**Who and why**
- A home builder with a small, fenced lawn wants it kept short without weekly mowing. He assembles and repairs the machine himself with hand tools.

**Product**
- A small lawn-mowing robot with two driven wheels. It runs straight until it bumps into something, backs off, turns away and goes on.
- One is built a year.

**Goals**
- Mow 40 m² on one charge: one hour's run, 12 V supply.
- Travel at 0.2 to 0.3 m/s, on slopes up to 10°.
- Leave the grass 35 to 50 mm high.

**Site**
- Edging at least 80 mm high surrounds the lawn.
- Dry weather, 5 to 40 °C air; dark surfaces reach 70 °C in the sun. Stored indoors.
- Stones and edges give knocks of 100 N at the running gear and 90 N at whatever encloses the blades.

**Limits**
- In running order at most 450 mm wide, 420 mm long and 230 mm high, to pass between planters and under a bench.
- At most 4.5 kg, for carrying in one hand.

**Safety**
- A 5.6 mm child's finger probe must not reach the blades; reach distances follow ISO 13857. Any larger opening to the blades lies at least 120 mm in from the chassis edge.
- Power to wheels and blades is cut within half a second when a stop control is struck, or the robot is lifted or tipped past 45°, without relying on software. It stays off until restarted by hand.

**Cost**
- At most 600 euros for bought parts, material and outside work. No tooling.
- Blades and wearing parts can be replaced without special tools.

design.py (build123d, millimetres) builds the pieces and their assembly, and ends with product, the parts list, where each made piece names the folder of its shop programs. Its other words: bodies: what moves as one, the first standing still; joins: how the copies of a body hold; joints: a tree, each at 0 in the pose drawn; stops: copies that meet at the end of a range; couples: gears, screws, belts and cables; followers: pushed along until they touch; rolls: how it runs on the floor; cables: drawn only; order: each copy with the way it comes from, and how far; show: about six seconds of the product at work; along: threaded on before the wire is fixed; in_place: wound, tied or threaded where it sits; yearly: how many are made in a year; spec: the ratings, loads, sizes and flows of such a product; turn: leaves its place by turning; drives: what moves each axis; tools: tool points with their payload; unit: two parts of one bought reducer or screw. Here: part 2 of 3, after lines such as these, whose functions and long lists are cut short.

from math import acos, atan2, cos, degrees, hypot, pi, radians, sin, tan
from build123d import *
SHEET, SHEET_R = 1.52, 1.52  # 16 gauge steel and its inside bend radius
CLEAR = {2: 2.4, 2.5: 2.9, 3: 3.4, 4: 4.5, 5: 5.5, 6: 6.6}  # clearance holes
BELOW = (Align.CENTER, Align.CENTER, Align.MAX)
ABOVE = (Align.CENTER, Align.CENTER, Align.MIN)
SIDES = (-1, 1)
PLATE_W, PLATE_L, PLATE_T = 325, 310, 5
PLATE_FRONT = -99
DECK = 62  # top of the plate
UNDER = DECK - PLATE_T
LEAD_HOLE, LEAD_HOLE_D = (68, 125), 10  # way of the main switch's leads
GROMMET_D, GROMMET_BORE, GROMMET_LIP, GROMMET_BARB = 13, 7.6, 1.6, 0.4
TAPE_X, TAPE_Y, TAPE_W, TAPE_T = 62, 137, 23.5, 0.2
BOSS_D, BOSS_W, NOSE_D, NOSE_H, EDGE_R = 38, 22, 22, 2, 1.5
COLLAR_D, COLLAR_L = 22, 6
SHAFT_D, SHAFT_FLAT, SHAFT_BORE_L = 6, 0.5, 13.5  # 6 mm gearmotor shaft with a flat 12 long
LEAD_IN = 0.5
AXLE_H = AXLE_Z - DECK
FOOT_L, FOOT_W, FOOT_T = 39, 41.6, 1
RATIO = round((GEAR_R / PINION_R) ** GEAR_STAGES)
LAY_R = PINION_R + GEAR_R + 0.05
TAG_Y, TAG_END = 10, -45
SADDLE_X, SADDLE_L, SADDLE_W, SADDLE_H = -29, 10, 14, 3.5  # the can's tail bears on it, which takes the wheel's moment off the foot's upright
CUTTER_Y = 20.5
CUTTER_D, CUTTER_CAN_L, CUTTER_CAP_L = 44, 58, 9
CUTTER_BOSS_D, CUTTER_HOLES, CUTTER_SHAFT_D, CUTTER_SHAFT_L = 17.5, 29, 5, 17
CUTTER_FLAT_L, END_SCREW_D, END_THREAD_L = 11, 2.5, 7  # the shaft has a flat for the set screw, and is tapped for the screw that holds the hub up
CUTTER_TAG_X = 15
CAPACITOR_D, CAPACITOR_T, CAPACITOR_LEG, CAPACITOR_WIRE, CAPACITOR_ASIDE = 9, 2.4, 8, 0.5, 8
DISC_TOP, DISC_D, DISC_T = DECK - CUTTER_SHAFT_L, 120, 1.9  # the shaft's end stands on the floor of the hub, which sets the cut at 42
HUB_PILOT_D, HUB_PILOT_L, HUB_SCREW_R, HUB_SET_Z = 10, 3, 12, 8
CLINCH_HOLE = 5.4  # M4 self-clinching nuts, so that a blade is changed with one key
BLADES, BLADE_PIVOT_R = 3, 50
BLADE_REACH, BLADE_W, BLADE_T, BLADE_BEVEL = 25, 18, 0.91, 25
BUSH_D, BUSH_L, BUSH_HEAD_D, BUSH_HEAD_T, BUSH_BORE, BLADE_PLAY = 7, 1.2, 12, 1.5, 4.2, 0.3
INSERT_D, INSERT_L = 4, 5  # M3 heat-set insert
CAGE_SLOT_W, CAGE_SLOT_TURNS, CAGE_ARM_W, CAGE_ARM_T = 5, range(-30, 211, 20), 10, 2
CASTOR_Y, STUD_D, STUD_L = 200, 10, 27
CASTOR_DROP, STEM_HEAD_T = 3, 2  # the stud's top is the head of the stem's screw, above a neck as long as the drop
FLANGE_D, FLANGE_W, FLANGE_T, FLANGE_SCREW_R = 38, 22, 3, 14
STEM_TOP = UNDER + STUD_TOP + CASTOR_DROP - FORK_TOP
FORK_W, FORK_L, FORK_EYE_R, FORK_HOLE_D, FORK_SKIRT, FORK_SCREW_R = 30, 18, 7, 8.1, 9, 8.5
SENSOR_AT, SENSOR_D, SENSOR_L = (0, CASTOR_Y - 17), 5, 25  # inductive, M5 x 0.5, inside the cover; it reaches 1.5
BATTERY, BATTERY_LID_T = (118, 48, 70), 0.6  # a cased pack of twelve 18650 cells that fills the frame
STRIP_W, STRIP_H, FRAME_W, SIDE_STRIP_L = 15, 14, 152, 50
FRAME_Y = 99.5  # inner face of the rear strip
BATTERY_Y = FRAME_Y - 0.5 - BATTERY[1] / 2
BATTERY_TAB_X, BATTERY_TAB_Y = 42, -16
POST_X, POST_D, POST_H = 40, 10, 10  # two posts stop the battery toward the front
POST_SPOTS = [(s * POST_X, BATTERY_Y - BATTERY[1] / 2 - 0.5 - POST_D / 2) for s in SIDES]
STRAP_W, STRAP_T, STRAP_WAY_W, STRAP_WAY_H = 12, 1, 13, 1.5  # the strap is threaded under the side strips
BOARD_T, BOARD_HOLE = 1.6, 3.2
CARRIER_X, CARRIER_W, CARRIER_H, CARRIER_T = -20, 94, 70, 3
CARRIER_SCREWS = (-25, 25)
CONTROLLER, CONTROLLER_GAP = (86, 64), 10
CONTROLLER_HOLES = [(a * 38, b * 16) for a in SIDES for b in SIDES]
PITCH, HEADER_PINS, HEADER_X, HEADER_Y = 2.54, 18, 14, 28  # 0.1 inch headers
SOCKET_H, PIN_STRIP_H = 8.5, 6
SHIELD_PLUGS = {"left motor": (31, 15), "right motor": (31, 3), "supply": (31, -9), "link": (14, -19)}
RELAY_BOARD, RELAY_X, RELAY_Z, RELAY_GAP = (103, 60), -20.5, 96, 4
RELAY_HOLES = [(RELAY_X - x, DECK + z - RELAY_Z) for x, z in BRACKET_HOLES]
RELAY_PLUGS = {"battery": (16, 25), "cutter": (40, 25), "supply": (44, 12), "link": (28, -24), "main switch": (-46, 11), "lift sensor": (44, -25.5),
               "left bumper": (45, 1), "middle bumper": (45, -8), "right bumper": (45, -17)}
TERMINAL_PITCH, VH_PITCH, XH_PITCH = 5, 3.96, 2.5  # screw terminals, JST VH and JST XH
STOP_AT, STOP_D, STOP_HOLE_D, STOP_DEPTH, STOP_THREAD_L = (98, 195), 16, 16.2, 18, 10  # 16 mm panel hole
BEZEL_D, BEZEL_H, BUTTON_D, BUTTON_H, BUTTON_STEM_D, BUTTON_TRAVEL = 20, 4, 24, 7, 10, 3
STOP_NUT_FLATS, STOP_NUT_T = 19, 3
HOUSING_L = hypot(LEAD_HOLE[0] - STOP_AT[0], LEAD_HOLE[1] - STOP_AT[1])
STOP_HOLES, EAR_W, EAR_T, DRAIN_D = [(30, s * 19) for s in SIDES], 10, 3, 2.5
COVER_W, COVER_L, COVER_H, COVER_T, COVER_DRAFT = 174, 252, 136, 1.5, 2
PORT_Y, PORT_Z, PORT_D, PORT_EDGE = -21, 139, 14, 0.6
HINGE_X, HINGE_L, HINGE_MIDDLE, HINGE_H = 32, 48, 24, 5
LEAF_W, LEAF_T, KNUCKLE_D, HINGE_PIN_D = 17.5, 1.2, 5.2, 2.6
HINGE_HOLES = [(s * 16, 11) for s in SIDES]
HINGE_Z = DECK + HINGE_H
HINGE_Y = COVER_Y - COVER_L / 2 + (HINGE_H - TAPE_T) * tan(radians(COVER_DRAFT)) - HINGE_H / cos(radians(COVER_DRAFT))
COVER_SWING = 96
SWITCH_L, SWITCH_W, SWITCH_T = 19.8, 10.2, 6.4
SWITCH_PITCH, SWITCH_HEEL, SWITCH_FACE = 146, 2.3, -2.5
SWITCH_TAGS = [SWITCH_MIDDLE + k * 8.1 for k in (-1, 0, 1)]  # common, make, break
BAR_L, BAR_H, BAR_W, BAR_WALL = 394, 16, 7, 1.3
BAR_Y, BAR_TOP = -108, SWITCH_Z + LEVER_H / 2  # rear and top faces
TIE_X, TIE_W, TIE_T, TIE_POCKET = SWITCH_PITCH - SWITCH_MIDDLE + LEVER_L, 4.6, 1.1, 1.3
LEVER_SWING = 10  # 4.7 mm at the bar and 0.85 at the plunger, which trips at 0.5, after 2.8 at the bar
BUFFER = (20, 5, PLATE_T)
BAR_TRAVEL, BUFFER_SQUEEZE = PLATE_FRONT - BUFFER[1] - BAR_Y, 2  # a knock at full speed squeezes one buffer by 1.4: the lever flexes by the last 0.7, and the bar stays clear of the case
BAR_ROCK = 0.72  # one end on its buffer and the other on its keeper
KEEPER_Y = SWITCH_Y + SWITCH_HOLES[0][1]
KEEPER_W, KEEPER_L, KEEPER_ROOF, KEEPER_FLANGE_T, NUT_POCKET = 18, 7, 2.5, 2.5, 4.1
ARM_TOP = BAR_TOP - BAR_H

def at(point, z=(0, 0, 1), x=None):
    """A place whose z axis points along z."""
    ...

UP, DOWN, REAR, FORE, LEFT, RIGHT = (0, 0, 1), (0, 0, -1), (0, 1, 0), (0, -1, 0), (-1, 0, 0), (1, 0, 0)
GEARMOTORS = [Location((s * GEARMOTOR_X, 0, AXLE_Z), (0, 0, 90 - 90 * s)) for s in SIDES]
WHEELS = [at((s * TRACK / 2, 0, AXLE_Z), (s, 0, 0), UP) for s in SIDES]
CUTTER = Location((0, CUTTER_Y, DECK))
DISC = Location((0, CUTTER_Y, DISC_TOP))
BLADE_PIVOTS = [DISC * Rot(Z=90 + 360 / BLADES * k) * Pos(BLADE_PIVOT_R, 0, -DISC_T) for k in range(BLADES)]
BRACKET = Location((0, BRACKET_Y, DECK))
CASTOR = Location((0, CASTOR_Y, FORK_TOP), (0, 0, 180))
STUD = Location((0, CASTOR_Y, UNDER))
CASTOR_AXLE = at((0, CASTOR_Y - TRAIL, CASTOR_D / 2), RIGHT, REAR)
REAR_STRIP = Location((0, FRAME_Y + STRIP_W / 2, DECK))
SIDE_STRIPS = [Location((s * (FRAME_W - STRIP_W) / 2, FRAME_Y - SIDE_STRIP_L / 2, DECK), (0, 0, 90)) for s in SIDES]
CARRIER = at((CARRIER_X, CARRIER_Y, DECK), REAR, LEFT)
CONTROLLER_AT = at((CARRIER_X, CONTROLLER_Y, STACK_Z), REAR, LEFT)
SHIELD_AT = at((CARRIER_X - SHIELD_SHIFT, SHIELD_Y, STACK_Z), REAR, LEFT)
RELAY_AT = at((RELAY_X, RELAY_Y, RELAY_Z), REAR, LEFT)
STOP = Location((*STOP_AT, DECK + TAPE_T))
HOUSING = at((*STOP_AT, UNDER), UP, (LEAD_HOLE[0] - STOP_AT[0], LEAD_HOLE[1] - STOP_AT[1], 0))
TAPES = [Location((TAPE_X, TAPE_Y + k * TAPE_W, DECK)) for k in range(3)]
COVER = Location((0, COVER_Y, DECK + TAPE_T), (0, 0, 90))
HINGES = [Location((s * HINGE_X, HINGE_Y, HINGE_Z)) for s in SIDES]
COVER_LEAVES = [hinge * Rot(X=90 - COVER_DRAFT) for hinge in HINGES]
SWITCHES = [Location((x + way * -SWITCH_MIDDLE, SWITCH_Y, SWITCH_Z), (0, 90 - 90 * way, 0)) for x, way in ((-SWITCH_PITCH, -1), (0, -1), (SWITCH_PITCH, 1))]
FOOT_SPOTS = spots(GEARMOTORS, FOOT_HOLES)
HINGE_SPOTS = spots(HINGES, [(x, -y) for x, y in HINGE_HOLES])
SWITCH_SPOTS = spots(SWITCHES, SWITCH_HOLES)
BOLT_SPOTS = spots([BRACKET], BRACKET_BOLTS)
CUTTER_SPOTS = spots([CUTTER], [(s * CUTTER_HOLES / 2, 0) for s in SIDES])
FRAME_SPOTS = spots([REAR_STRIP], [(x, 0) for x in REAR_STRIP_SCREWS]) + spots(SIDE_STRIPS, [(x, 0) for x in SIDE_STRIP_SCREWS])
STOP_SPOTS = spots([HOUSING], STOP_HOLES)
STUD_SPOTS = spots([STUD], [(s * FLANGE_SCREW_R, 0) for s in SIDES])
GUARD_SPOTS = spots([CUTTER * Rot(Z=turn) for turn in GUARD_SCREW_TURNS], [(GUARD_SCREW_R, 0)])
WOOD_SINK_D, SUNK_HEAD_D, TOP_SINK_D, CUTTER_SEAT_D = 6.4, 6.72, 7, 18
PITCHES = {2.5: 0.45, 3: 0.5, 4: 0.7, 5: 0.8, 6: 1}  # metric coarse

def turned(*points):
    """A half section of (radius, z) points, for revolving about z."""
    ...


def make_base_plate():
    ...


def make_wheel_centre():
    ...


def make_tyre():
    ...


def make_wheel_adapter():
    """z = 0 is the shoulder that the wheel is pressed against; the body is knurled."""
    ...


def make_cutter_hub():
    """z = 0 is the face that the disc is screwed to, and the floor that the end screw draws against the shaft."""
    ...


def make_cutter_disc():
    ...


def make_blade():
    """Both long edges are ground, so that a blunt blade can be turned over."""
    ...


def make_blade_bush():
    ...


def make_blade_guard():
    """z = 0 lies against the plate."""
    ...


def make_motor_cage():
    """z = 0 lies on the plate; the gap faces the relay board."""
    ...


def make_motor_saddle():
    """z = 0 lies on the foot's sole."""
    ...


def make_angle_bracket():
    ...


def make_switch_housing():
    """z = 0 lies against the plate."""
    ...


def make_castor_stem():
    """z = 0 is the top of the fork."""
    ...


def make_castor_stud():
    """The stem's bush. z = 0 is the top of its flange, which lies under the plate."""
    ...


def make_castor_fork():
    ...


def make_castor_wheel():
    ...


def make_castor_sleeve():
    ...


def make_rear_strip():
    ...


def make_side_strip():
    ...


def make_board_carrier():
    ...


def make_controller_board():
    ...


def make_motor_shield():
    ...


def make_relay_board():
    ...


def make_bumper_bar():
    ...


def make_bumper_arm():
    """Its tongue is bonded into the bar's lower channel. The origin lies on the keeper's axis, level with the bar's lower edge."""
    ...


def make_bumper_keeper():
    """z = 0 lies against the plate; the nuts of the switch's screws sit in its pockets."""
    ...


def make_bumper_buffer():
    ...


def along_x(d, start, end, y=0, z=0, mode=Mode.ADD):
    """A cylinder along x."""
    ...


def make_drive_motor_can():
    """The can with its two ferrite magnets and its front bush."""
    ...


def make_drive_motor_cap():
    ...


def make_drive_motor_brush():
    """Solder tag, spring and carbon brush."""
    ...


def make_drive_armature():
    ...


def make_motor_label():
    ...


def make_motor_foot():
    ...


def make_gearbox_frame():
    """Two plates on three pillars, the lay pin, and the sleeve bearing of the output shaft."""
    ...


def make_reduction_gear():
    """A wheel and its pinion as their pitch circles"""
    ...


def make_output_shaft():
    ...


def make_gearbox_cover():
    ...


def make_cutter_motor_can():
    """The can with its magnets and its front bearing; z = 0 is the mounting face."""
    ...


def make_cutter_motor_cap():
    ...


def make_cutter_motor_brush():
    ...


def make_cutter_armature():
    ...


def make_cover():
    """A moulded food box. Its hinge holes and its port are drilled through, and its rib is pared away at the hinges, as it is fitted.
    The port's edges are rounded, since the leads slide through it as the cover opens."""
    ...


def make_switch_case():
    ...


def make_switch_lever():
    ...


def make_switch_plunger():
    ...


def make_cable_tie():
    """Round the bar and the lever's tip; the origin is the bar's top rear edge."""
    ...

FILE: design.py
def hinge_leaf(way, length):
    """A cranked leaf that lies HINGE_H under the pin and points along y (way 1) or -y, with a knuckle of this length in its middle."""
    sole = -HINGE_H
    with BuildPart() as leaf:
        with BuildSketch(Plane.YZ):
            Polygon(*[(way * y, z) for y, z in ((LEAF_W, sole), (LEAF_W, sole + LEAF_T), (5.5, sole + LEAF_T), (2.6, -1.2), (1.8, -2.1), (5, sole))], align=None)
        extrude(amount=HINGE_L / 2, both=True)
        with BuildSketch(Plane.YZ):
            Circle(KNUCKLE_D / 2)
            Polygon(*[(way * y, z) for y, z in ((0, 0), (1.8, -2.1), (2.6, -1.2))], align=None)
        extrude(amount=length / 2, both=True)
        with Locations(*[(x, way * y) for x, y in HINGE_HOLES]):
            Hole(CLEAR[3] / 2)
    return leaf.part


def make_plate_leaf():
    """The leaf with the two outer knuckles and the pin."""
    with BuildPart() as leaf:
        add(hinge_leaf(-1, HINGE_L))
        along_x(KNUCKLE_D + 0.3, -HINGE_MIDDLE / 2 - 0.15, HINGE_MIDDLE / 2 + 0.15, mode=Mode.SUBTRACT)
        along_x(HINGE_PIN_D, -HINGE_L / 2, HINGE_L / 2)
    return leaf.part


def make_cover_leaf():
    with BuildPart() as leaf:
        add(hinge_leaf(1, HINGE_MIDDLE))
        along_x(HINGE_PIN_D + 0.1, -HINGE_L / 2, HINGE_L / 2, mode=Mode.SUBTRACT)
    return leaf.part


def make_battery():
    with BuildPart() as battery:
        Box(*BATTERY, align=ABOVE)
        fillet(battery.edges().filter_by(Axis.Z), 3)
        with Locations((0, 7, BATTERY[2])):
            Box(BATTERY[0] - 14, 28, BATTERY_LID_T, align=ABOVE)  # lid
        with Locations(*[(s * BATTERY_TAB_X, BATTERY_TAB_Y, BATTERY[2]) for s in SIDES]):
            Box(0.8, 4.8, 7, align=ABOVE)  # 4.8 blade terminals
    return battery.part


def make_battery_strap():
    """Over the battery; each end goes round a side strip and sticks to the strap again."""
    outer, inner, top = FRAME_W / 2, FRAME_W / 2 - STRIP_W, BATTERY[2] + BATTERY_LID_T
    half = [(outer, STRAP_WAY_H), (outer, STRIP_H), (BATTERY[0] / 2, top)]
    inside = [*half, *[(-x, z) for x, z in reversed(half)]]
    tail = STRIP_H + (top - STRIP_H) * STRIP_W / (outer - BATTERY[0] / 2)
    with BuildPart() as strap:
        with BuildSketch(Plane.XZ):
            Polygon(*inside, align=None)
            offset(amount=STRAP_T)
            Polygon(*inside, align=None, mode=Mode.SUBTRACT)
            Rectangle(2 * inner, 4 * STRAP_WAY_H, mode=Mode.SUBTRACT)
            with Locations(*[(s * (inner - STRAP_T / 2), STRAP_WAY_H - STRAP_T) for s in SIDES]):
                Rectangle(STRAP_T, tail + 2 * STRAP_T, align=(Align.CENTER, Align.MIN))
        extrude(amount=STRAP_W / 2, both=True)
    return strap.part


def make_grommet():
    """A snap bushing; z = 0 is the underside of the plate."""
    bore, body, top = GROMMET_BORE / 2, LEAD_HOLE_D / 2, PLATE_T + GROMMET_LIP
    with BuildPart() as grommet:
        revolve(turned((bore, -GROMMET_LIP), (body - LEAD_IN, -GROMMET_LIP), (body + GROMMET_BARB, 0), (body, 0), (body, PLATE_T),
                       (GROMMET_D / 2, PLATE_T), (GROMMET_D / 2, top), (bore, top)), Axis.Z)
        fillet(grommet.edges().group_by(Axis.Z)[-1], GROMMET_LIP / 2)
    return grommet.part


def make_main_switch():
    """z = 0 is the panel's face. Its leads are potted in, and leave at the side."""
    with BuildPart() as switch:
        Cylinder(BEZEL_D / 2, BEZEL_H, align=ABOVE)
        chamfer(switch.edges().sort_by(Axis.Z)[-1], 1)
        Cylinder(STOP_D / 2, STOP_THREAD_L, align=BELOW)
        Cylinder(STOP_D / 2 - 1, STOP_DEPTH, align=BELOW)
        with Locations((0, 0, BEZEL_H)):
            Hole(BUTTON_STEM_D / 2 + 0.05, BEZEL_H + BUTTON_TRAVEL + 1)
    return switch.part


def make_stop_button():
    with BuildPart() as button:
        with Locations((0, 0, BEZEL_H + BUTTON_TRAVEL)):
            Cylinder(BUTTON_D / 2, BUTTON_H, align=ABOVE)
        fillet(button.edges().sort_by(Axis.Z)[-1], BUTTON_H - 2)
        Cylinder(BUTTON_STEM_D / 2, BEZEL_H + BUTTON_TRAVEL, align=ABOVE)
    return button.part


def make_lift_sensor():
    """z = 0 is its sensing face."""
    with BuildPart() as sensor:
        Cylinder(SENSOR_D / 2, SENSOR_L, align=ABOVE)
        chamfer(sensor.edges().sort_by(Axis.Z)[-1], LEAD_IN)
    return sensor.part


def make_header_socket():
    with BuildPart() as socket:
        Box(HEADER_PINS * PITCH, PITCH, SOCKET_H, align=ABOVE)
        with Locations((0, 0, SOCKET_H)), GridLocations(PITCH, 0, HEADER_PINS, 1):
            Box(0.6, 0.64, 6.5, align=BELOW, mode=Mode.SUBTRACT)
    return socket.part


def make_header_pins():
    with BuildPart() as pins:
        Box(HEADER_PINS * PITCH, PITCH, PIN_STRIP_H, align=ABOVE)
        with GridLocations(PITCH, 0, HEADER_PINS, 1):
            Box(0.64, 0.64, 6, align=BELOW)
    return pins.part


def make_capacitor(span, aside=0):
    """A ceramic disc whose legs are soldered to the inner faces of two tags this far apart."""
    with BuildPart() as capacitor:
        with Locations((aside, CAPACITOR_LEG)):
            Cylinder(CAPACITOR_D / 2, CAPACITOR_T)
        fillet(capacitor.edges().filter_by(GeomType.CIRCLE), 0.45 * CAPACITOR_T)
        with BuildSketch():
            Rectangle(span, CAPACITOR_LEG, align=(Align.CENTER, Align.MIN))
            Rectangle(span - 2 * CAPACITOR_WIRE, CAPACITOR_LEG - CAPACITOR_WIRE, align=(Align.CENTER, Align.MIN), mode=Mode.SUBTRACT)
        extrude(amount=CAPACITOR_WIRE / 2, both=True)
    return capacitor.part


def make_tape():
    with BuildPart() as tape:
        Box(PLATE_W / 2 - TAPE_X, TAPE_W, TAPE_T, align=Align.MIN)
    return tape.part


def make_pierced_tape():
    with BuildPart() as tape:
        add(make_tape())
        with Locations(TAPES[-1].inverse() * STOP):
            Hole(STOP_HOLE_D / 2)
    return tape.part


def make_insert():
    with BuildPart() as insert:
        Cylinder(INSERT_D / 2, INSERT_L, align=BELOW)
        Hole(1.5)
    return insert.part


def make_clinch_nut():
    with BuildPart() as nut:
        Cylinder(3.95, 2, align=ABOVE)
        Cylinder(CLINCH_HOLE / 2, 0.9, align=BELOW)
        Hole(2)
    return nut.part


def make_ring(bore, outside, length):
    """Washers and spacers."""
    with BuildPart() as ring:
        Cylinder(outside / 2, length, align=ABOVE)
        Hole(bore / 2)
    return ring.part


def key_socket(flats, top, depth):
    with BuildSketch(Plane.XY.offset(top - depth)) as socket:
        RegularPolygon(flats / 2, 6, major_radius=False)
    return socket.sketch


def cross_recess(d, top):
    with Locations((0, 0, top)):
        for turn in (0, 90):
            Box(d, d / 4, d / 2, rotation=(0, 0, turn), align=BELOW, mode=Mode.SUBTRACT)


def make_button_screw(d, length):
    """ISO 7380"""
    head, high, key = {2.5: (4.7, 1.4, 1.5), 3: (5.7, 1.65, 2), 4: (7.6, 2.2, 2.5), 5: (9.5, 2.75, 3)}[d]
    with BuildPart() as screw:
        with BuildSketch(Plane.XZ):
            with BuildLine():
                Polyline((0.2 * head, high), (0, high), (0, -length), (d / 2, -length), (d / 2, 0), (head / 2, 0), (head / 2, 0.15 * high))
                RadiusArc((head / 2, 0.15 * high), (0.2 * head, high), -0.6 * head)
            make_face()
        revolve(axis=Axis.Z)
        extrude(key_socket(key, high, 0.6 * high), high, mode=Mode.SUBTRACT)
    return screw.part


def make_pan_screw(d, length):
    """ISO 7045"""
    head, high = {2: (4, 1.6), 3: (5.6, 2.4)}[d]
    with BuildPart() as screw:
        Cylinder(head / 2, high, align=ABOVE)
        fillet(screw.edges().sort_by(Axis.Z)[-1], high / 2)
        Cylinder(d / 2, length, align=BELOW)
        cross_recess(d, high)
    return screw.part


def make_countersunk_screw(length):
    """ISO 10642 M3"""
    with BuildPart() as screw:
        revolve(turned((0, 0), (0, -length), (1.5, -length), (1.5, 1.5 - SUNK_HEAD_D / 2), (SUNK_HEAD_D / 2, 0)), Axis.Z)
        extrude(key_socket(2, 0, 1.1), 1.1, mode=Mode.SUBTRACT)
    return screw.part


def make_wood_screw(length):
    with BuildPart() as screw:
        revolve(turned((0, 0), (0, -length), (1.5, 3.6 - length), (1.5, -1.5), (3, 0)), Axis.Z)
        cross_recess(3, 0)
    return screw.part


def make_set_screw(d, length):
    """ISO 4026"""
    with BuildPart() as screw:
        Cylinder(d / 2, length, align=BELOW)
        chamfer(screw.edges().sort_by(Axis.Z)[0], 0.12 * d)
        extrude(key_socket(d / 2, 0, 2), 2, mode=Mode.SUBTRACT)
    return screw.part


def make_flat_screw(d, length, head, key):
    """A flat-headed connector bolt."""
    with BuildPart() as screw:
        Cylinder(head / 2, 2, align=ABOVE)
        fillet(screw.edges().sort_by(Axis.Z)[-1], 0.8)
        Cylinder(d / 2, length, align=BELOW)
        extrude(key_socket(key, 2, 3), 3, mode=Mode.SUBTRACT)
    return screw.part


def hexagon(flats, high):
    """A hexagon with its corners turned off."""
    with BuildPart() as body:
        extrude(key_socket(flats, high, high), high)
        corner = 0.58 * flats
        revolve(turned((0, 0), (flats / 2, 0), (corner, 0.05 * flats), (corner, high - 0.05 * flats), (flats / 2, high), (0, high)), Axis.Z, mode=Mode.INTERSECT)
    return body.part


def make_nut(d, flats, high, insert=0):
    with BuildPart() as nut:
        add(hexagon(flats, high))
        if insert:
            with Locations((0, 0, high)):
                Cone(0.47 * flats, 0.4 * flats, insert, align=ABOVE)
        Hole(d / 2)
    return nut.part


def make_long_bolt():
    """ISO 4017 M6 x 50"""
    with BuildPart() as bolt:
        add(hexagon(10, 4))
        Cylinder(3, 50, align=BELOW)
        chamfer(bolt.edges().sort_by(Axis.Z)[0], 0.6)
    return bolt.part


if __name__ == "__main__":
    m3_nut, m3_washer = make_nut(3, 5.5, 2.4, 1.6), make_ring(3.2, 7, 0.5)
    m3x5, m3x6, m3x8, m3x12, m3x20 = (make_button_screw(3, length) for length in (5, 6, 8, 12, 20))
    m6_washer = make_ring(6.4, 12, 1.6)
    gear, drive_brush, cutter_brush = make_reduction_gear(), make_drive_motor_brush(), make_cutter_motor_brush()
    m2_nut, sensor_nut = make_nut(2, 4, 1.6), make_nut(SENSOR_D, 8, 2.5)
    flip, sunk = Rot(X=180), DECK - (TOP_SINK_D - SUNK_HEAD_D) / 2
    cover_holes = [leaf * Pos(x, y, -HINGE_H) for leaf in COVER_LEAVES for x, y in HINGE_HOLES]
    controller_holes = [CONTROLLER_AT * Pos(x, y) for x, y in CONTROLLER_HOLES]
    relay_holes = [RELAY_AT * Pos(x, y) for x, y in RELAY_HOLES]
    headers = [CONTROLLER_AT * Pos(HEADER_X, s * HEADER_Y, BOARD_T) for s in SIDES]

    def each(places, piece, shift=Pos()):
        return [place * shift * piece for place in places]

    def on_plate(points, z, way=UP):
        return [at((x, y, z), way, RIGHT) for x, y in points]

    assembly = Compound(children=[
        Location((0, 0, UNDER)) * make_base_plate(),  # Base plate-1
        *each(GEARMOTORS, make_motor_foot()),  # Motor foot
        *each(GEARMOTORS, make_drive_motor_can()),  # Drive motor can
        *each(GEARMOTORS, make_motor_label()),  # Motor label
        *each(GEARMOTORS, make_drive_motor_cap()),  # Drive motor cap
        *[motor * Rot(X=turn) * drive_brush for motor in GEARMOTORS for turn in (0, 180)],  # Drive motor brush
        *each(GEARMOTORS, make_drive_armature()),  # Drive armature
        *each(GEARMOTORS, make_gearbox_frame()),  # Gearbox frame
        *each(GEARMOTORS, gear, Pos(3.2, 0, LAY_R)),  # First gear
        *each(GEARMOTORS, gear, Pos(7.2, 0, 0)),  # Second gear
        *each(GEARMOTORS, gear, Pos(11.2, 0, LAY_R)),  # Third gear
        *each(GEARMOTORS, make_output_shaft()),  # Output shaft
        *each(GEARMOTORS, make_gearbox_cover()),  # Gearbox cover
        *each(GEARMOTORS, make_motor_saddle(), Pos(SADDLE_X, 0, FOOT_T - AXLE_H)),  # Motor saddle
        *each(on_plate(FOOT_SPOTS, UNDER, DOWN), m3_washer),  # Foot washer
        *each(on_plate(FOOT_SPOTS, UNDER - 0.5, DOWN), m3x12),  # Foot screw
        *each(on_plate(FOOT_SPOTS, DECK + FOOT_T), m3_nut),  # Foot nut
        *each(WHEELS, make_wheel_adapter(), Pos(Z=-BOSS_W / 2)),  # Wheel adapter
        *each(WHEELS, make_set_screw(3, 8), at((SHAFT_D / 2 - SHAFT_FLAT + 8, 0, -(BOSS_W + COLLAR_L) / 2), RIGHT)),  # Wheel set screw
        *each(WHEELS, make_wheel_centre()),  # Wheel centre
        *each(WHEELS, make_tyre()),  # Tyre
        *each(WHEELS, make_flat_screw(6, 10, 16, 4), Pos(Z=BOSS_W / 2 + NOSE_H)),  # Wheel screw
        CUTTER * make_cutter_motor_can(),  # Cutter motor can-1
        CUTTER * make_cutter_motor_cap(),  # Cutter motor cap-1
        *[CUTTER * Rot(Z=turn) * cutter_brush for turn in (180, 0)],  # Cutter motor brush
        CUTTER * make_cutter_armature(),  # Cutter armature-1
        *each([CUTTER * Rot(Z=turn) for turn in (0, 180)], make_capacitor(2 * CUTTER_TAG_X - 0.6, CAPACITOR_ASIDE), Pos(Z=CUTTER_CAN_L + CUTTER_CAP_L + 4.5) * flip),  # Motor capacitor
        *each(on_plate(CUTTER_SPOTS, UNDER, DOWN), make_ring(4.3, 9, 0.8)),  # Cutter motor washer
        *each(on_plate(CUTTER_SPOTS, UNDER - 0.8, DOWN), make_button_screw(4, 10)),  # Cutter motor screw
        DISC * make_cutter_hub(),  # Cutter hub-1
        DISC * at((0, CUTTER_SHAFT_D / 2 - SHAFT_FLAT + 6, HUB_SET_Z), REAR) * make_set_screw(4, 6),  # Cutter set screw-1
        DISC * Pos(Z=-HUB_PILOT_L) * flip * make_button_screw(END_SCREW_D, 8),  # Cutter end screw-1
        DISC * make_cutter_disc(),  # Cutter disc-1
        *each([DISC * place for place in PolarLocations(HUB_SCREW_R, BLADES, 30)], m3x6, Pos(Z=-DISC_T) * flip),  # Disc screw
        *each(BLADE_PIVOTS, make_blade(), Pos(Z=-BUSH_L)),  # Blade
        *each(BLADE_PIVOTS, make_blade_bush()),  # Blade bush
        *each(BLADE_PIVOTS, make_button_screw(4, 8), Pos(Z=-BUSH_L - BUSH_HEAD_T) * flip),  # Blade screw
        *each(BLADE_PIVOTS, make_clinch_nut(), Pos(Z=DISC_T)),  # Blade nut
        Location((0, CUTTER_Y, UNDER)) * make_blade_guard(),  # Blade guard-1
        *each(on_plate(GUARD_SPOTS[:2], DECK + CAGE_ARM_T) + on_plate(GUARD_SPOTS[2:], DECK), m3x12),  # Guard screw
        CUTTER * make_motor_cage(),  # Motor cage-1
        *each(on_plate(GUARD_SPOTS, UNDER), make_insert()),  # Guard insert
        BRACKET * make_angle_bracket(),  # Angle bracket-1
        *each(on_plate(BOLT_SPOTS, UNDER, DOWN), m6_washer),  # Bolt washer
        *each(on_plate(BOLT_SPOTS, UNDER - 1.6, DOWN), make_long_bolt()),  # Long bolt
        *each(on_plate(BOLT_SPOTS, DECK + SHEET), make_nut(6, 10, 5.2)),  # Bolt nut
        RELAY_AT * make_relay_board(),  # Relay board-1
        *each(relay_holes, make_ring(3.2, 6, RELAY_GAP), flip),  # Short spacer
        *each(relay_holes, make_pan_screw(3, 12), Pos(Z=BOARD_T)),  # Relay board screw
        *each(relay_holes, m3_nut, Pos(Z=-RELAY_GAP - SHEET) * flip),  # Relay board nut
        CASTOR * make_castor_stem(),  # Castor stem-1
        STUD * make_castor_stud(),  # Castor stud-1
        *each(on_plate(STUD_SPOTS, sunk), make_countersunk_screw(8)),  # Stud screw
        CASTOR * Pos(Z=STEM_TOP) * make_flat_screw(5, 8, STUD_D, 3),  # Stem screw-1
        CASTOR * make_castor_fork(),  # Castor fork-1
        *[CASTOR * Pos(s * FORK_SCREW_R, 0, -SHEET) * flip * m3x5 for s in SIDES],  # Fork screw
        CASTOR_AXLE * make_castor_wheel(),  # Castor wheel-1
        CASTOR_AXLE * make_castor_sleeve(),  # Castor sleeve-1
        CASTOR_AXLE * Pos(Z=FORK_W / 2 + SHEET) * make_button_screw(5, 40),  # Castor axle-1
        CASTOR_AXLE * flip * Pos(Z=FORK_W / 2 + SHEET) * make_nut(5, 8, 4.7, 1.5),  # Axle nut-1
        Location((*SENSOR_AT, UNDER - FLANGE_T)) * make_lift_sensor(),  # Lift sensor-1
        *each(on_plate([SENSOR_AT], UNDER, DOWN) + on_plate([SENSOR_AT], DECK), sensor_nut),  # Sensor nut
        REAR_STRIP * make_rear_strip(),  # Rear strip-1
        *each(SIDE_STRIPS, make_side_strip()),  # Side strip
        *each(on_plate(FRAME_SPOTS, UNDER + 0.2, DOWN), make_wood_screw(16)),  # Frame screw
        *each(on_plate(POST_SPOTS, DECK), make_ring(3.2, POST_D, POST_H)),  # Battery post
        *each(on_plate(POST_SPOTS, UNDER, DOWN), m3x20),  # Post screw
        *each(on_plate(POST_SPOTS, DECK + POST_H), m3_nut),  # Post nut
        Location((0, BATTERY_Y, DECK)) * make_battery(),  # Battery-1
        Location((0, FRAME_Y - SIDE_STRIP_L / 2, DECK)) * make_battery_strap(),  # Battery strap-1
        CARRIER * make_board_carrier(),  # Board carrier-1
        *each([CARRIER * Pos(x, STRIP_H / 2, CARRIER_T - 0.2) for x in CARRIER_SCREWS], make_wood_screw(12)),  # Carrier screw
        CONTROLLER_AT * make_controller_board(),  # Controller board-1
        *each(controller_holes, make_ring(3.2, 6, CONTROLLER_GAP), flip),  # Long spacer
        *each(controller_holes, make_pan_screw(3, 20), Pos(Z=BOARD_T)),  # Controller screw
        *each(controller_holes, m3_nut, Pos(Z=-CONTROLLER_GAP - CARRIER_T) * flip),  # Controller nut
        *each(headers, make_header_socket()),  # Header socket
        *each(headers, make_header_pins(), Pos(Z=SOCKET_H)),  # Header pins
        SHIELD_AT * make_motor_shield(),  # Motor shield-1
        HOUSING * make_switch_housing(),  # Switch housing-1
        *each(on_plate(STOP_SPOTS, sunk), make_countersunk_screw(12)),  # Housing screw
        *each(on_plate(STOP_SPOTS, UNDER - EAR_T, DOWN), m3_nut),  # Housing nut
        Location((*LEAD_HOLE, UNDER)) * make_grommet(),  # Grommet-1
        STOP * make_main_switch(),  # Main switch-1
        STOP * make_stop_button(),  # Stop button-1
        HOUSING * flip * make_nut(STOP_D, STOP_NUT_FLATS, STOP_NUT_T),  # Main switch nut-1
        *each(TAPES[:2], make_tape()),  # Tape
        TAPES[2] * make_pierced_tape(),  # Pierced tape-1
        *each(SWITCHES, make_switch_case()),  # Switch case
        *each(SWITCHES, make_switch_lever()),  # Switch lever
        *each(SWITCHES, make_switch_plunger()),  # Switch plunger
        SWITCHES[0] * Pos(sum(SWITCH_TAGS[:2]) / 2, SWITCH_FACE + SWITCH_W + 2) * Rot(X=-90) * make_capacitor(SWITCH_TAGS[1] - SWITCH_TAGS[0] - 0.5),  # Switch capacitor-1
        *each(on_plate(SWITCH_SPOTS, DECK + SWITCH_T), make_pan_screw(2, 16)),  # Switch screw
        *each(on_plate(SWITCH_SPOTS[2:4], UNDER, DOWN), make_ring(2.2, 5, 0.3)),  # Switch washer
        *each(on_plate(SWITCH_SPOTS[2:4], UNDER - 0.3, DOWN), m2_nut),  # Switch nut
        *each([Location((s * SWITCH_PITCH, KEEPER_Y, UNDER)) for s in SIDES], make_bumper_keeper()),  # Bumper keeper
        *each(on_plate(SWITCH_SPOTS[:2] + SWITCH_SPOTS[4:], UNDER - KEEPER_ROOF, DOWN), m2_nut),  # Keeper nut
        *each([Location((k * SWITCH_PITCH, PLATE_FRONT - BUFFER[1] / 2, UNDER)) for k in (-1, 0, 1)], make_bumper_buffer()),  # Bumper buffer
        *each([Location((s * SWITCH_PITCH, KEEPER_Y, ARM_TOP)) for s in SIDES], make_bumper_arm()),  # Bumper arm
        Location((0, BAR_Y - BAR_W / 2, BAR_TOP - BAR_H / 2)) * make_bumper_bar(),  # Bumper bar-1
        *each([Location((s * TIE_X, BAR_Y, BAR_TOP)) for s in SIDES], make_cable_tie()),  # Cable tie
        COVER * make_cover(),  # Cover-1
        *each(HINGES, make_plate_leaf()),  # Plate leaf
        *each(COVER_LEAVES, make_cover_leaf()),  # Cover leaf
        *each(on_plate(HINGE_SPOTS, DECK + LEAF_T), m3x12),  # Hinge screw
        *each(on_plate(HINGE_SPOTS, UNDER, DOWN), m3_washer),  # Hinge washer
        *each(on_plate(HINGE_SPOTS, UNDER - 0.5, DOWN), m3_nut),  # Hinge nut
        *each(cover_holes, m3x8, Pos(Z=LEAF_T)),  # Cover screw
        *each(cover_holes, m3_washer, Pos(Z=-COVER_T) * flip),  # Cover washer
        *each(cover_holes, m3_nut, Pos(Z=-COVER_T - 0.5) * flip),  # Cover nut
    ])


# Electrics but for the runs of the leads.
# 12 V, 5.1 A rated and 9 A with both wheels stalled: battery, 6 Ah, an hour's run -> 10 A fuse -> 15 A main relay -> cutter relay, and the supply pair to the shield.
# A diode behind the fuse guards against a reversed battery, and a divider on the shield gives the controller its voltage. It is charged in place, by a socket on the relay board.
# The main relay holds itself once the start button, under the cover on the relay board, is pressed. With no help from the program, it and the cutter relay drop,
# every drive is cut, the disc is braked, and all stays off until the button is pressed again, when:
# - the main switch, the red mushroom, is struck: its break contact lies in the feed of both coils, by the thin red pair;
# - the robot is lifted for 0.2 s: the castor drops away from the lift sensor, 10 mA, on the grey three-core cable;
# - it is tipped past 30 degrees, any way, for 0.2 s: tip-over switch on the relay board;
# - the cutter jams or is overloaded: over 3.6 A in its shunt (3.3 on a hot board, 4.1 on a cold one), which takes 0.5 s at standstill.
# At rest the main relay grounds the shield's supply through 1 ohm, so that the wheel motors of a robot that is pushed can't generate enough to start it.
# 5 V, 0.1 A: regulator on the controller board, fed from the shield through the headers and a diode. A TVS array at that board's USB socket guards its data lines and its 5 V.
# Wheel motors, 1 A rated and 3 A peak each: one DRV8871 bridge each on the shield, limited to 3 A, by the heavy red and black pairs through the cover's port.
# A shunt gives the controller their current, by which it feels an obstacle that passes under the bumper, and backs off.
# Cutter motor, 3 A and 8 A at the start: 15 A relay on the relay board, which shorts and brakes it when off. The controller switches it by the white lead,
# 5 s after the start and before the wheels. Its red lead is plus and goes to the marked tag, so that the disc turns clockwise from above.
# Three bumper switches: twisted pairs to the relay board, then the yellow, orange and pink leads to three inputs of the controller.

def port(y, z):
    """A place in the cover's port."""
    wall = (PORT_Z - DECK) * tan(radians(COVER_DRAFT)) - COVER_W / 2
    return [("cover", (wall + x, PORT_Y + y, PORT_Z + z), LEFT) for x in (3, -3)]


def terminal(board, plug, way):
    """The two mouths of a screw terminal on a board's edge, and the way out of them."""
    across = Vector(way).cross(Vector(UP)) * TERMINAL_PITCH / 2
    mouth = Vector(*plug, BOARD_T + 4) + Vector(way) * 3
    return [(board * Pos(mouth + across * s)).position for s in (1, -1)], Plane(board).from_local_coords(way) - board.position


def header(board, plug, pitch, poles=2):
    """The poles of an upright plug on a board, and the way out of them."""
    return [(board * Pos(plug[0] + (k - (poles - 1) / 2) * pitch, plug[1], BOARD_T + 6)).position for k in range(poles)], Vector(REAR)


def tags(place, points, way):
    return [(place * Pos(*point)).position for point in points], Plane(place).from_local_coords(way) - place.position

def leads(d, colours, start, way, end, lay=0):
    """Leads side by side from the poles start to the poles end. Where the run lies on the frame after the port, they are twisted with this lay."""
    mean = lambda points: sum(points, Vector()) / len(points)
    stops = [("frame", mean(start[0]), start[1]), *[(p[0], Vector(p[1]), Vector(p[2])) if isinstance(p[0], str) else ("frame", Vector(p), None) for p in way], ("frame", mean(end[0]), -end[1])]
    stops = [(body, point, ahead or ((stops[k + 1][1] - point).normalized() + (point - stops[k - 1][1]).normalized()).normalized()) for k, (body, point, ahead) in enumerate(stops)]
    run, turn, outside = [(*stops[0], 0)], 0, False
    for (before, a, leaves), (body, b, arrives) in zip(stops, stops[1:]):
        outside |= body == "cover"
        if lay and outside and before == body == "frame" and b != stops[-1][1]:
            span, steps = Spline(a, b, tangents=(leaves, arrives)), max(round(4 * (b - a).length / lay), 1)
            run += [(body, span @ (k / steps), span % (k / steps), turn + 90 * k) for k in range(1, steps + 1)]
            turn += 90 * steps
        else:
            run.append((body, b, arrives, turn))
    sides = [(start[0][-1] - start[0][0]).normalized()]
    for (_, _, before, _), (_, _, ahead, _) in zip(run, run[1:]):
        bend = before.cross(ahead)
        sides.append(sides[-1].rotate(Axis((0, 0, 0), bend), before.get_angle(ahead)) if bend.length > 1e-6 else sides[-1])
    last = sides[-1].rotate(Axis((0, 0, 0), run[-1][2]), turn)
    rest = last.get_signed_angle(end[0][-1] - end[0][0], run[-1][2])  # what the lay lacks to meet the poles is spread over the run
    out = []
    for k, colour in enumerate(colours):
        through, aside = [], (k - (len(colours) - 1) / 2) * d
        for n, ((body, point, ahead, turn), side) in enumerate(zip(run, sides)):
            side = side.rotate(Axis((0, 0, 0), ahead), turn + rest * n / (len(run) - 1))
            twisting = 0 < n < len(run) - 1 and run[n - 1][3] < turn < run[n + 1][3]
            through.append([body, point + side * aside, (ahead + ahead.cross(side) * (2 * pi * aside / lay if twisting else 0)).normalized()])
        through[0][1], through[-1][1] = start[0][k], end[0][k]
        out.append({"d": d, "finish": f"{colour} plastic", "through": [[body, [round(v, 2) for v in point], [round(v, 3) for v in ahead]] for body, point, ahead in through]})
    return out


HEAVY, MEDIUM, THIN, SENSOR_CORE, LAY = 3.2, 2.4, 1.5, 1.1, 24
POWER = ("#e0402c", "black")
PURPLE, NAVY = "#6a48b0", "#23386b"
motor_tags = [tags(motor, [(TAG_END, s * TAG_Y, 0) for s in SIDES], LEFT) for motor in GEARMOTORS]
switch_tags = [tags(switch, [(x, SWITCH_FACE + SWITCH_W + 4, 0) for x in SWITCH_TAGS[:2]], REAR) for switch in SWITCHES]
cables = [
    *leads(HEAVY, POWER, terminal(SHIELD_AT, SHIELD_PLUGS["left motor"], RIGHT),
           [(-76, 150, 128), (-55, 148, 158), (0, 135, 172), (48, 95, 170), (56, 40, 160), (30, -12, 151), *port(0, 2.8), (-114, -12, 135), (-131, 0, 116), (-117, 1, 102), (-92, 3, 99)], motor_tags[0]),
    *leads(HEAVY, POWER, terminal(SHIELD_AT, SHIELD_PLUGS["right motor"], RIGHT),
           [(-77, 134, 102), (-76, 60, 104), (-78, -4, 104), (-48, -40, 112), (-10, -47, 116), (6, -46, 132), *port(1.5, -1.5),
            (-88, -58, 98), (-55, -74, 84), (10, -80, 77), (62, -75, 75), (95, -54, 76), (97, -24, 78)], motor_tags[1]),
    *leads(THIN, (PURPLE, "white"), header(RELAY_AT, RELAY_PLUGS["left bumper"], XH_PITCH),
           [(-72, 16, 96), (-80, 2, 94), (-66, -24, 100), (-34, -40, 120), *port(-3.5, -1), (-113, -45, 102), (-128, -63, 84), (-138, -76, 70)], switch_tags[0], LAY),
    *leads(THIN, (NAVY, "black"), header(RELAY_AT, RELAY_PLUGS["middle bumper"], XH_PITCH),
           [(-72, 16, 88), (-80, 2, 87), (-64, -24, 94), (-28, -42, 118), *port(1, -4.8), (-84, -60, 103), (-52, -72, 89), (-18, -73, 80), (2, -73, 70)], switch_tags[1], LAY),
    *leads(THIN, (PURPLE, PURPLE), header(RELAY_AT, RELAY_PLUGS["right bumper"], XH_PITCH),
           [(-72, 16, 80), (-80, 2, 80), (-62, -24, 88), (-22, -44, 121), *port(-2, -4), (-84, -64, 103), (-50, -77, 89), (10, -84, 81), (70, -83, 74), (118, -78, 70), (134, -76, 68)], switch_tags[2], LAY),
    *leads(MEDIUM, POWER, terminal(RELAY_AT, RELAY_PLUGS["battery"], REAR), [(-30, 13, 150), (-12, 38, 160)],
           tags(Location((0, BATTERY_Y, DECK)), [(s * BATTERY_TAB_X, BATTERY_TAB_Y, BATTERY[2] + 7) for s in SIDES], UP)),
    *leads(MEDIUM, POWER[::-1], terminal(RELAY_AT, RELAY_PLUGS["cutter"], REAR), [(-50, 10, 142), (-26, 20, 152)],
           tags(CUTTER, [(s * CUTTER_TAG_X, 0, CUTTER_CAN_L + CUTTER_CAP_L + 7) for s in SIDES], UP)),
    *leads(THIN, (POWER[0], POWER[0]), header(RELAY_AT, RELAY_PLUGS["main switch"], XH_PITCH),
           [(40, 14, 110), (70, 36, 106), (79, 76, 96), (72, 110, 86), ("frame", (*LEAD_HOLE, DECK + 4), DOWN), ("frame", (*LEAD_HOLE, UNDER - GROMMET_LIP), DOWN),
            ("frame", (HOUSING * Pos(HOUSING_L - 10, 0, -9)).position, -Plane(HOUSING).x_dir)],
           tags(HOUSING, [(STOP_D / 2 - 1, s * THIN / 2, -9) for s in SIDES], RIGHT)),
    *leads(SENSOR_CORE, ("grey",) * 3, header(RELAY_AT, RELAY_PLUGS["lift sensor"], XH_PITCH, 3),
           [(-74, 24, 75), (-80, 50, 80), (-81, 76, 81), (-81, 120, 80), (-72, 164, 84), (-44, 178, 92), (-12, 182, 96)],
           tags(Location(SENSOR_AT), [(0, k * SENSOR_CORE, UNDER - FLANGE_T + SENSOR_L) for k in (-1, 0, 1)], UP)),
    *leads(MEDIUM, POWER, header(RELAY_AT, RELAY_PLUGS["supply"], VH_PITCH), [(-72, 40, 97), (-79, 76, 91), (-77, 136, 89)], terminal(SHIELD_AT, SHIELD_PLUGS["supply"], RIGHT)),
    *leads(THIN, ("white", "#e8d04a", "#ee8f3c", "#d8385f"), header(RELAY_AT, RELAY_PLUGS["link"], XH_PITCH, 4),
           [(-60, 24, 70), (-79, 48, 68), (-81, 76, 68), (-80, 110, 68), (-77, 156, 70), (-56, 175, 76)], header(SHIELD_AT, SHIELD_PLUGS["link"], XH_PITCH, 4)),
]


def copies(name, count):
    return [f"{name}-{k + 1}" for k in range(count)]


def thread(male, d, start, end, pitch=None):
    return {"male": male, "d": d, "pitch": pitch or PITCHES[d], "from": list(start), "to": list(end)}


def made(folder, material, finish, **more):
    return {"folder": folder, "material": material, "finish": finish, **more}


def part_of(unit, material, finish, grams, **more):
    return {"bought": unit, "material": material, "finish": finish, "grams": grams, **more}


def put(names, way=UP, travel=40, **more):
    return {"put": [names] if isinstance(names, str) else names, "from": list(way), "travel": travel, **more}


def hinge(name, on, point, axis, **more):
    return {"name": name, "type": "hinge", "on": on, "moves": name, "at": list(point), "axis": list(axis), **more}


GEARMOTOR = f"spur gear motor 12 V 1 A, 3 A peak, with {RATIO}:1 gearbox, 32 rpm, 6 mm shaft, on a foot"
CUTTER_MOTOR = "DC motor 775 frame 12 V 3 A 36 W, 3500 rpm, 5 mm shaft with a flat and a tapped end"
MICROSWITCH = "sealed subminiature microswitch 19.8 x 10.2 x 6.4 with long lever, SPDT 3 A, with return spring"
STOP_SWITCH = "mushroom stop switch 16 mm, latching, twist to release, break contact 24 V 1 A, IP67, with return spring and potted leads"
BUTT_HINGE = "cranked butt hinge 48 mm, zinc plated"
GEARS = ("First gear", "Second gear", "Third gear")
HANDS = {"left": 1, "right": 2}
LEVERS = {"left lever": 1, "middle lever": 2, "right lever": 3}
WALL_OUT = tuple(Plane(COVER_LEAVES[0]).z_dir)


def gearmotor(k):
    return [*[f"{name}-{k}" for name in ("Motor foot", "Drive motor can", "Motor label", "Drive motor cap", "Drive armature", "Gearbox frame", *GEARS, "Output shaft", "Gearbox cover")],
            *copies("Drive motor brush", 2 * k)[-2:]]


def wheel_steps(hand, k, out):
    return [{"group": f"{hand} wheel", "steps": [
        put(f"Wheel centre-{k}"), put(f"Tyre-{k}", out), put(f"Wheel adapter-{k}", [-v for v in out]), put(f"Wheel screw-{k}", out)]},
        put(f"@{hand} wheel", out), put(f"Wheel set screw-{k}", UP, 15)]


product = {
    "name": "Two-wheeled lawn robot",
    "yearly": 1,
    "pieces": {
        "Base plate": made("base_plate", "phenolic laminate", "#536775 plastic"),  # grey outdoor compact sheet, which bears the heat of the cutter motor that is screwed to it
        "Wheel centre": made("wheel_centre", "PA12", "black plastic"),
        "Tyre": made("tyre", "TPU", "#2a72b0 plastic"),
        "Wheel adapter": made("wheel_adapter", "aluminium 6061-T6", "black paint"),
        "Cutter hub": made("cutter_hub", "aluminium 6061-T6", "aluminium"),
        "Cutter disc": made("cutter_disc", "aluminium 5052-H32", "aluminium"),
        "Blade": made("blade", "stainless steel 420", "stainless steel"),
        "Blade bush": made("blade_bush", "stainless steel 303", "stainless steel"),
        "Blade guard": made("blade_guard", "PA12", "black plastic"),
        "Motor cage": made("motor_cage", "PA12", "black plastic"),
        "Angle bracket": made("angle_bracket", "mild steel S235", "zinc steel"),
        "Motor saddle": made("motor_saddle", "PA12", "black plastic"),
        "Switch housing": made("switch_housing", "PA12", "black plastic"),
        "Castor stem": made("castor_stem", "stainless steel 420", "stainless steel"),  # a magnetic grade, for the sensor's full reach
        "Castor stud": made("castor_stud", "brass C360", "nickel"),
        "Castor fork": made("castor_fork", "mild steel S235", "zinc steel"),
        "Castor wheel": made("castor_wheel", "acetal (POM)", "black plastic"),
        "Castor sleeve": made("castor_sleeve", "stainless steel 303", "stainless steel"),
        "Rear strip": made("rear_strip", "teak", "teak"),
        "Side strip": made("side_strip", "teak", "teak"),
        "Board carrier": made("board_carrier", "plywood", "plywood"),
        "Controller board": made("controller_board", "FR4", "#1d4f7a plastic"),
        "Motor shield": made("motor_shield", "FR4", "black plastic"),
        "Relay board": made("relay_board", "FR4", "#a8763e plastic"),
        "Bumper bar": made("bumper_bar", "PVC", "black plastic"),
        "Bumper arm": made("bumper_arm", "PA12", "black plastic"),
        "Bumper keeper": made("bumper_keeper", "PA12", "black plastic"),
        "Bumper buffer": made("bumper_buffer", "rubber NR", "black rubber"),
        "Cover": part_of("polypropylene food box 5 l, 252 x 174 x 136, without its lid", "PP", "clear", 195),
        "Motor foot": part_of(GEARMOTOR, "steel", "zinc steel", 20),
        "Drive motor can": part_of(GEARMOTOR, "steel", "zinc steel", 48),
        "Motor label": part_of(GEARMOTOR, "PVC", "#e0b722 plastic", 0.3),
        "Drive motor cap": part_of(GEARMOTOR, "PA6", "#e6b414 plastic", 3),
        "Drive motor brush": part_of(GEARMOTOR, "brass", "brass", 0.4),
        "Drive armature": part_of(GEARMOTOR, "steel", "copper", 38),
        "Gearbox frame": part_of(GEARMOTOR, "brass", "brass", 36),
        **{name: part_of(GEARMOTOR, "steel", "steel", 2.5) for name in GEARS},
        "Output shaft": part_of(GEARMOTOR, "steel", "steel", 8),
        "Gearbox cover": part_of(GEARMOTOR, "PP", "#d2332b plastic", 3),
        "Cutter motor can": part_of(CUTTER_MOTOR, "steel", "#8d8f90 paint", 175, threads=[thread(False, 4, (s * CUTTER_HOLES / 2, 0, 0), (s * CUTTER_HOLES / 2, 0, 4)) for s in SIDES]),
        "Cutter motor cap": part_of(CUTTER_MOTOR, "PA6", "white plastic", 12),
        "Cutter motor brush": part_of(CUTTER_MOTOR, "brass", "brass", 1.5),
        "Cutter armature": part_of(CUTTER_MOTOR, "steel", "copper", 150, threads=[thread(False, END_SCREW_D, (0, 0, -CUTTER_SHAFT_L), (0, 0, END_THREAD_L - CUTTER_SHAFT_L))]),
        "Switch case": part_of(MICROSWITCH, "PBT", "black plastic", 1.8),
        "Switch lever": part_of(MICROSWITCH, "stainless steel", "stainless steel", 0.4),
        "Switch plunger": part_of(MICROSWITCH, "PBT", "red plastic", 0.1),
        "Plate leaf": part_of(BUTT_HINGE, "steel", "zinc steel", 11),
        "Cover leaf": part_of(BUTT_HINGE, "steel", "zinc steel", 9),
        "Battery": part_of("LiFePO4 battery 12 V 6 Ah with 15 A protection circuit and thermistor, 118 x 48 x 70", "ABS", "#3a3d40 plastic", 700),
        "Battery strap": part_of("hook-and-loop strap 12 wide", "PA6", "black plastic", 3, flexible=True),
        "Grommet": part_of("nylon snap bushing for a hole of 10 in a panel of 5", "PA6", "black plastic", 0.4, flexible=True),
        "Main switch": part_of(STOP_SWITCH, "PA6", "black plastic", 8, threads=[thread(True, STOP_D, (0, 0, 0), (0, 0, -STOP_THREAD_L), 1)]),
        "Stop button": part_of(STOP_SWITCH, "PA6", "#c8464c plastic", 3),
        "Main switch nut": part_of("panel nut M16x1", "brass", "nickel", 2.5, threads=[thread(False, STOP_D, (0, 0, 0), (0, 0, STOP_NUT_T), 1)]),
        "Lift sensor": part_of("inductive proximity sensor M5x0.5 x 25, PNP make, 10 to 30 V, reach 1.5, IP67", "stainless steel", "stainless steel", 4,
                               threads=[thread(True, SENSOR_D, (0, 0, 0), (0, 0, SENSOR_L), 0.5)]),
        "Header socket": part_of(f"socket strip 1 x {HEADER_PINS}, 2.54 pitch", "PBT", "black plastic", 1.5),
        "Header pins": part_of(f"raised pin strip 1 x {HEADER_PINS}, 2.54 pitch", "PBT", "black plastic", 1.5),
        "Motor capacitor": part_of("ceramic disc capacitor 100 nF 50 V", "ceramic", "#d98a4a plastic", 0.3),
        "Switch capacitor": part_of("ceramic disc capacitor 10 nF 50 V", "ceramic", "#8a4630 plastic", 0.3),
        "Cable tie": part_of("cable tie 4.6 wide", "PA6", "black plastic", 0.5, flexible=True),
        **{name: part_of("PVC adhesive tape", "PVC", "#c8585e plastic", 0.6) for name in ("Tape", "Pierced tape")},
        "Short spacer": part_of("nylon spacer 3.2 x 6 x 4", "PA6", "white plastic", 0.1),
        "Long spacer": part_of("nylon spacer 3.2 x 6 x 10", "PA6", "white plastic", 0.2),
        "Battery post": part_of("nylon spacer 3.2 x 10 x 10", "PA6", "#536775 plastic", 0.8),
        "Wheel screw": part_of("flat-head connector bolt M6x10, head 16", "steel", "black paint", 5, threads=[thread(True, 6, (0, 0, 0), (0, 0, -10))]),
        "Stem screw": part_of("flat-head connector bolt M5x8, head 10", "stainless steel", "stainless steel", 2.3, threads=[thread(True, 5, (0, 0, 0), (0, 0, -8))]),
        "Guard insert": {"bought": f"INSERT M3x{INSERT_L}"},
        "Switch screw": {"bought": "ISO7045 M2x16", "finish": "blackened steel"},
        "Stud screw": {"bought": "ISO10642 M3x8", "finish": "#536775 paint"},
        # Every machine screw and nut without a nylon insert is set with medium thread-lock of a kind that plastics bear.
        **{name: {"bought": size, "finish": "zinc steel"} for size, names in {
            "ISO7380 M2.5x8": ["Cutter end screw"], "ISO7380 M3x5": ["Fork screw"], "ISO7380 M3x6": ["Disc screw"], "ISO7380 M3x8": ["Cover screw"],
            "ISO7380 M3x12": ["Foot screw", "Hinge screw", "Guard screw"], "ISO7380 M3x20": ["Post screw"],
            "ISO7380 M4x8": ["Blade screw"], "ISO7380 M4x10": ["Cutter motor screw"], "ISO7380 M5x40": ["Castor axle"],
            "ISO7045 M3x12": ["Relay board screw"], "ISO7045 M3x20": ["Controller screw"], "ISO4017 M6x50": ["Long bolt"],
            "ISO4026 M3x8": ["Wheel set screw"], "ISO4026 M4x6": ["Cutter set screw"],
            "WOOD 3x16": ["Frame screw"], "WOOD 3x12": ["Carrier screw"], "ISO10642 M3x12": ["Housing screw"],
            "ISO4032 M2": ["Switch nut", "Keeper nut"], "ISO4032 M6": ["Bolt nut"], "ISO4035 M5x0.5": ["Sensor nut"], "CLINCH M4": ["Blade nut"],
            "ISO10511 M3": ["Foot nut", "Post nut", "Relay board nut", "Controller nut", "Housing nut", "Hinge nut", "Cover nut"], "ISO7040 M5": ["Axle nut"],
            "ISO7089 M2": ["Switch washer"], "ISO7089 M3": ["Foot washer", "Hinge washer", "Cover washer"], "ISO7089 M4": ["Cutter motor washer"],
            "ISO7089 M6": ["Bolt washer"]}.items() for name in names},
    },
    "bodies": {
        "frame": ["Base plate-1"],
        **{f"{hand} wheel": [f"{name}-{k}" for name in ("Output shaft", "Wheel adapter", "Wheel set screw", "Wheel centre", "Tyre", "Wheel screw")] for hand, k in HANDS.items()},
        **{f"{hand} armature": [f"Drive armature-{k}"] for hand, k in HANDS.items()},
        "cutter": ["Cutter armature-1", "Cutter hub-1", "Cutter set screw-1", "Cutter end screw-1", "Cutter disc-1",
                   *[c for name in ("Disc screw", "Blade bush", "Blade screw", "Blade nut") for c in copies(name, BLADES)]],
        **{f"blade {k + 1}": [f"Blade-{k + 1}"] for k in range(BLADES)},
        "castor swivel": ["Castor stem-1", "Stem screw-1", "Castor fork-1", *copies("Fork screw", 2), "Castor sleeve-1", "Castor axle-1", "Axle nut-1"],
        "castor wheel": ["Castor wheel-1"],
        "cover": ["Cover-1", *copies("Cover leaf", 2), *[c for name in ("Cover screw", "Cover washer", "Cover nut") for c in copies(name, 4)]],
        "bumper": ["Bumper bar-1", *copies("Bumper arm", 2), *copies("Cable tie", 2)],
        "stop button": ["Stop button-1"],
        **{name: [f"Switch lever-{k}", f"Switch plunger-{k}"] for name, k in LEVERS.items()},
    },
    "joins": [
        *[[f"Tyre-{k}", f"Wheel centre-{k}", "press"] for k in HANDS.values()],  # stretched on over the rim's rings
        *[[f"Wheel adapter-{k}", f"Wheel centre-{k}", "press"] for k in HANDS.values()],
        *[[f"Motor saddle-{k}", f"Motor foot-{k}", "glue"] for k in HANDS.values()],
        *[[c, "Cutter disc-1", "press"] for c in copies("Blade nut", BLADES)],
        *[[c, "Blade guard-1", "press"] for c in copies("Guard insert", 3)],
        ["Battery-1", "Base plate-1", "rests"],
        *[["Battery strap-1", c, "tie"] for c in (*copies("Side strip", 2), "Battery-1")],
        ["Grommet-1", "Base plate-1", "snap"],
        *[[c, "Base plate-1", "glue"] for c in (*copies("Tape", 2), "Pierced tape-1", *copies("Bumper buffer", 3))],
        *[[c, "Bumper bar-1", "glue"] for c in copies("Bumper arm", 2)],
        *[[c, "Bumper bar-1", "tie"] for c in copies("Cable tie", 2)],
        *[[capacitor, c, "solder"] for capacitor in copies("Motor capacitor", 2) for c in copies("Cutter motor brush", 2)],
        ["Switch capacitor-1", "Switch case-1", "solder"],
        *[[c, "Controller board-1", "solder"] for c in copies("Header socket", 2)],
        *[[c, "Motor shield-1", "solder"] for c in copies("Header pins", 2)],
        *[[f"Header pins-{k}", f"Header socket-{k}", "press"] for k in (1, 2)],  # plugged into spring contacts
    ],
    "joints": [
        *[hinge(f"{hand} wheel", "frame", place.position, RIGHT) for hand, place in zip(HANDS, WHEELS)],
        *[hinge(f"{hand} armature", "frame", place.position, RIGHT) for hand, place in zip(HANDS, GEARMOTORS)],
        hinge("cutter", "frame", CUTTER.position, UP),
        *[hinge(f"blade {k + 1}", "cutter", place.position, UP, holds_by="load") for k, place in enumerate(BLADE_PIVOTS)],
        hinge("castor swivel", "frame", CASTOR.position, UP, type="turn-slide", range={"slide": [-CASTOR_DROP, 0]}, holds_by="load", lifted=True),
        hinge("castor wheel", "castor swivel", CASTOR_AXLE.position, RIGHT),
        hinge("cover", "frame", (0, HINGE_Y, HINGE_Z), RIGHT, range=[0, COVER_SWING], holds_by="hand"),
        hinge("stop button", "frame", STOP.position, DOWN, type="slide", range=[0, BUTTON_TRAVEL]),
        # The bar hangs on the tips of the two outer levers, which slide 1.2 in their ties, so that it both gives way and rocks; the springs in the switches push it out.
        hinge("bumper", "frame", (0, KEEPER_Y - BAR_TRAVEL / 2, ARM_TOP), REAR, type="turn-slide", about=UP,
              range={"slide": [0, BAR_TRAVEL], "turn": [-BAR_ROCK, BAR_ROCK]}, after={"bumper.slide": BAR_TRAVEL / 2}),
        *[hinge(name, "frame", place.position, axis, range=[0, LEVER_SWING]) for name, place, axis in zip(LEVERS, SWITCHES, (DOWN, DOWN, UP))],
    ],
    "stops": [
        {"joint": "cover", "at": 0, "between": ["Cover-1", "Tape-2"]}, {"joint": "cover", "at": COVER_SWING, "between": ["Cover-1", "Switch screw-3"]},
        {"joint": "bumper.slide", "at": 0, "between": ["Bumper arm-1", "Bumper keeper-1"]}, {"joint": "bumper.slide", "at": BAR_TRAVEL, "between": ["Bumper bar-1", "Bumper buffer-2"]},
        {"joint": "castor swivel.slide", "at": 0, "between": ["Castor stem-1", "Castor stud-1"]}, {"joint": "castor swivel.slide", "at": -CASTOR_DROP, "between": ["Stem screw-1", "Castor stud-1"]},
    ],
    "couples": [{"follows": f"{hand} armature", "drive": f"{hand} wheel", "ratio": RATIO, "between": [f"Drive armature-{k}", f"Output shaft-{k}"], "unit": True} for hand, k in HANDS.items()],
    "followers": [{"joint": name, "between": [f"Switch lever-{k}", "Bumper bar-1"], "toward": -1} for name, k in LEVERS.items()],
    "drives": [
        *[{"joint": f"{hand} wheel", "by": [f"Drive motor can-{k}", f"Drive armature-{k}"], "rated": 0.59, "peak": 1.77, "speed": 192} for hand, k in HANDS.items()],
        {"joint": "cutter", "by": ["Cutter motor can-1", "Cutter armature-1"], "rated": 0.07, "peak": 0.19, "speed": 21000},
    ],
    "tools": [{"on": "Blade-1", "at": list((BLADE_PIVOTS[0] * Pos(BLADE_REACH, 0, -BUSH_L)).position), "payload_kg": 0}],
    "rolls": {"along": FORE, "wheels": [["left wheel", "Tyre-1"], ["right wheel", "Tyre-2"], ["castor wheel", "Castor wheel-1"]]},
    "cables": cables,
    "order": [
        put("Base plate-1"),
        put("Rear strip-1"), put(copies("Side strip", 2)), put(copies("Frame screw", 6), DOWN),
        put(copies("Post screw", 2), DOWN), put(copies("Battery post", 2)), put(copies("Post nut", 2)),
        *[put(gearmotor(k)) for k in HANDS.values()], put("Motor saddle-1", RIGHT, 25), put("Motor saddle-2", LEFT, 25),
        put(copies("Foot washer", 8), DOWN), put(copies("Foot screw", 8), DOWN),
        *[{"put": [f"Foot nut-{k + 1}" for k, spot in enumerate(FOOT_SPOTS) if spot[1] * s > 0], "path": [[0, 0, 5.7], [0, s * 20, 0], [0, 0, 60]]} for s in SIDES],
        *wheel_steps("left", 1, LEFT), *wheel_steps("right", 2, RIGHT),
        put("Castor stud-1", DOWN), put(copies("Stud screw", 2)), put("Lift sensor-1"), put("Sensor nut-1", DOWN), put("Sensor nut-2"),
        {"group": "castor", "steps": [
            put("Castor stem-1"), put("Castor fork-1", DOWN), put(copies("Fork screw", 2), DOWN),
            {"group": "castor wheel", "steps": [put("Castor wheel-1"), put("Castor sleeve-1", RIGHT)]},
            put("@castor wheel", DOWN), put("Castor axle-1", RIGHT, 50), put("Axle nut-1", LEFT)]},
        put("@castor", DOWN, 50), put("Stem screw-1"),
        {"group": "relay unit", "steps": [
            put("Angle bracket-1"), put(copies("Short spacer", 5), REAR), put("Relay board-1", REAR), put(copies("Relay board screw", 5), REAR), put(copies("Relay board nut", 5), FORE)]},
        put("@relay unit"), put(copies("Bolt washer", 2), DOWN), put(copies("Long bolt", 2), DOWN, 60), put(copies("Bolt nut", 2), UP, 50),
        put(["Cutter motor can-1", "Cutter motor cap-1", *copies("Cutter motor brush", 2), "Cutter armature-1"], UP, 100),
        put(copies("Cutter motor washer", 2), DOWN), put(copies("Cutter motor screw", 2), DOWN), put("Motor capacitor-1"), put("Motor capacitor-2"),
        {"group": "cutter", "steps": [
            put("Cutter disc-1"), put(copies("Blade nut", BLADES)), put("Cutter hub-1"), put(copies("Disc screw", BLADES), DOWN),
            put(copies("Blade", BLADES), DOWN), put(copies("Blade bush", BLADES), DOWN), put(copies("Blade screw", BLADES), DOWN)]},
        put("@cutter", DOWN), put("Cutter end screw-1", DOWN), put("Cutter set screw-1", REAR, 100),
        {"group": "guard", "steps": [put("Blade guard-1"), put(copies("Guard insert", 3))]}, put("@guard", DOWN), put("Motor cage-1", UP, 80), put(copies("Guard screw", 3)),
        *[put([f"Switch case-{k}", f"Switch lever-{k}", f"Switch plunger-{k}"]) for k in LEVERS.values()], put(copies("Switch screw", 6)),
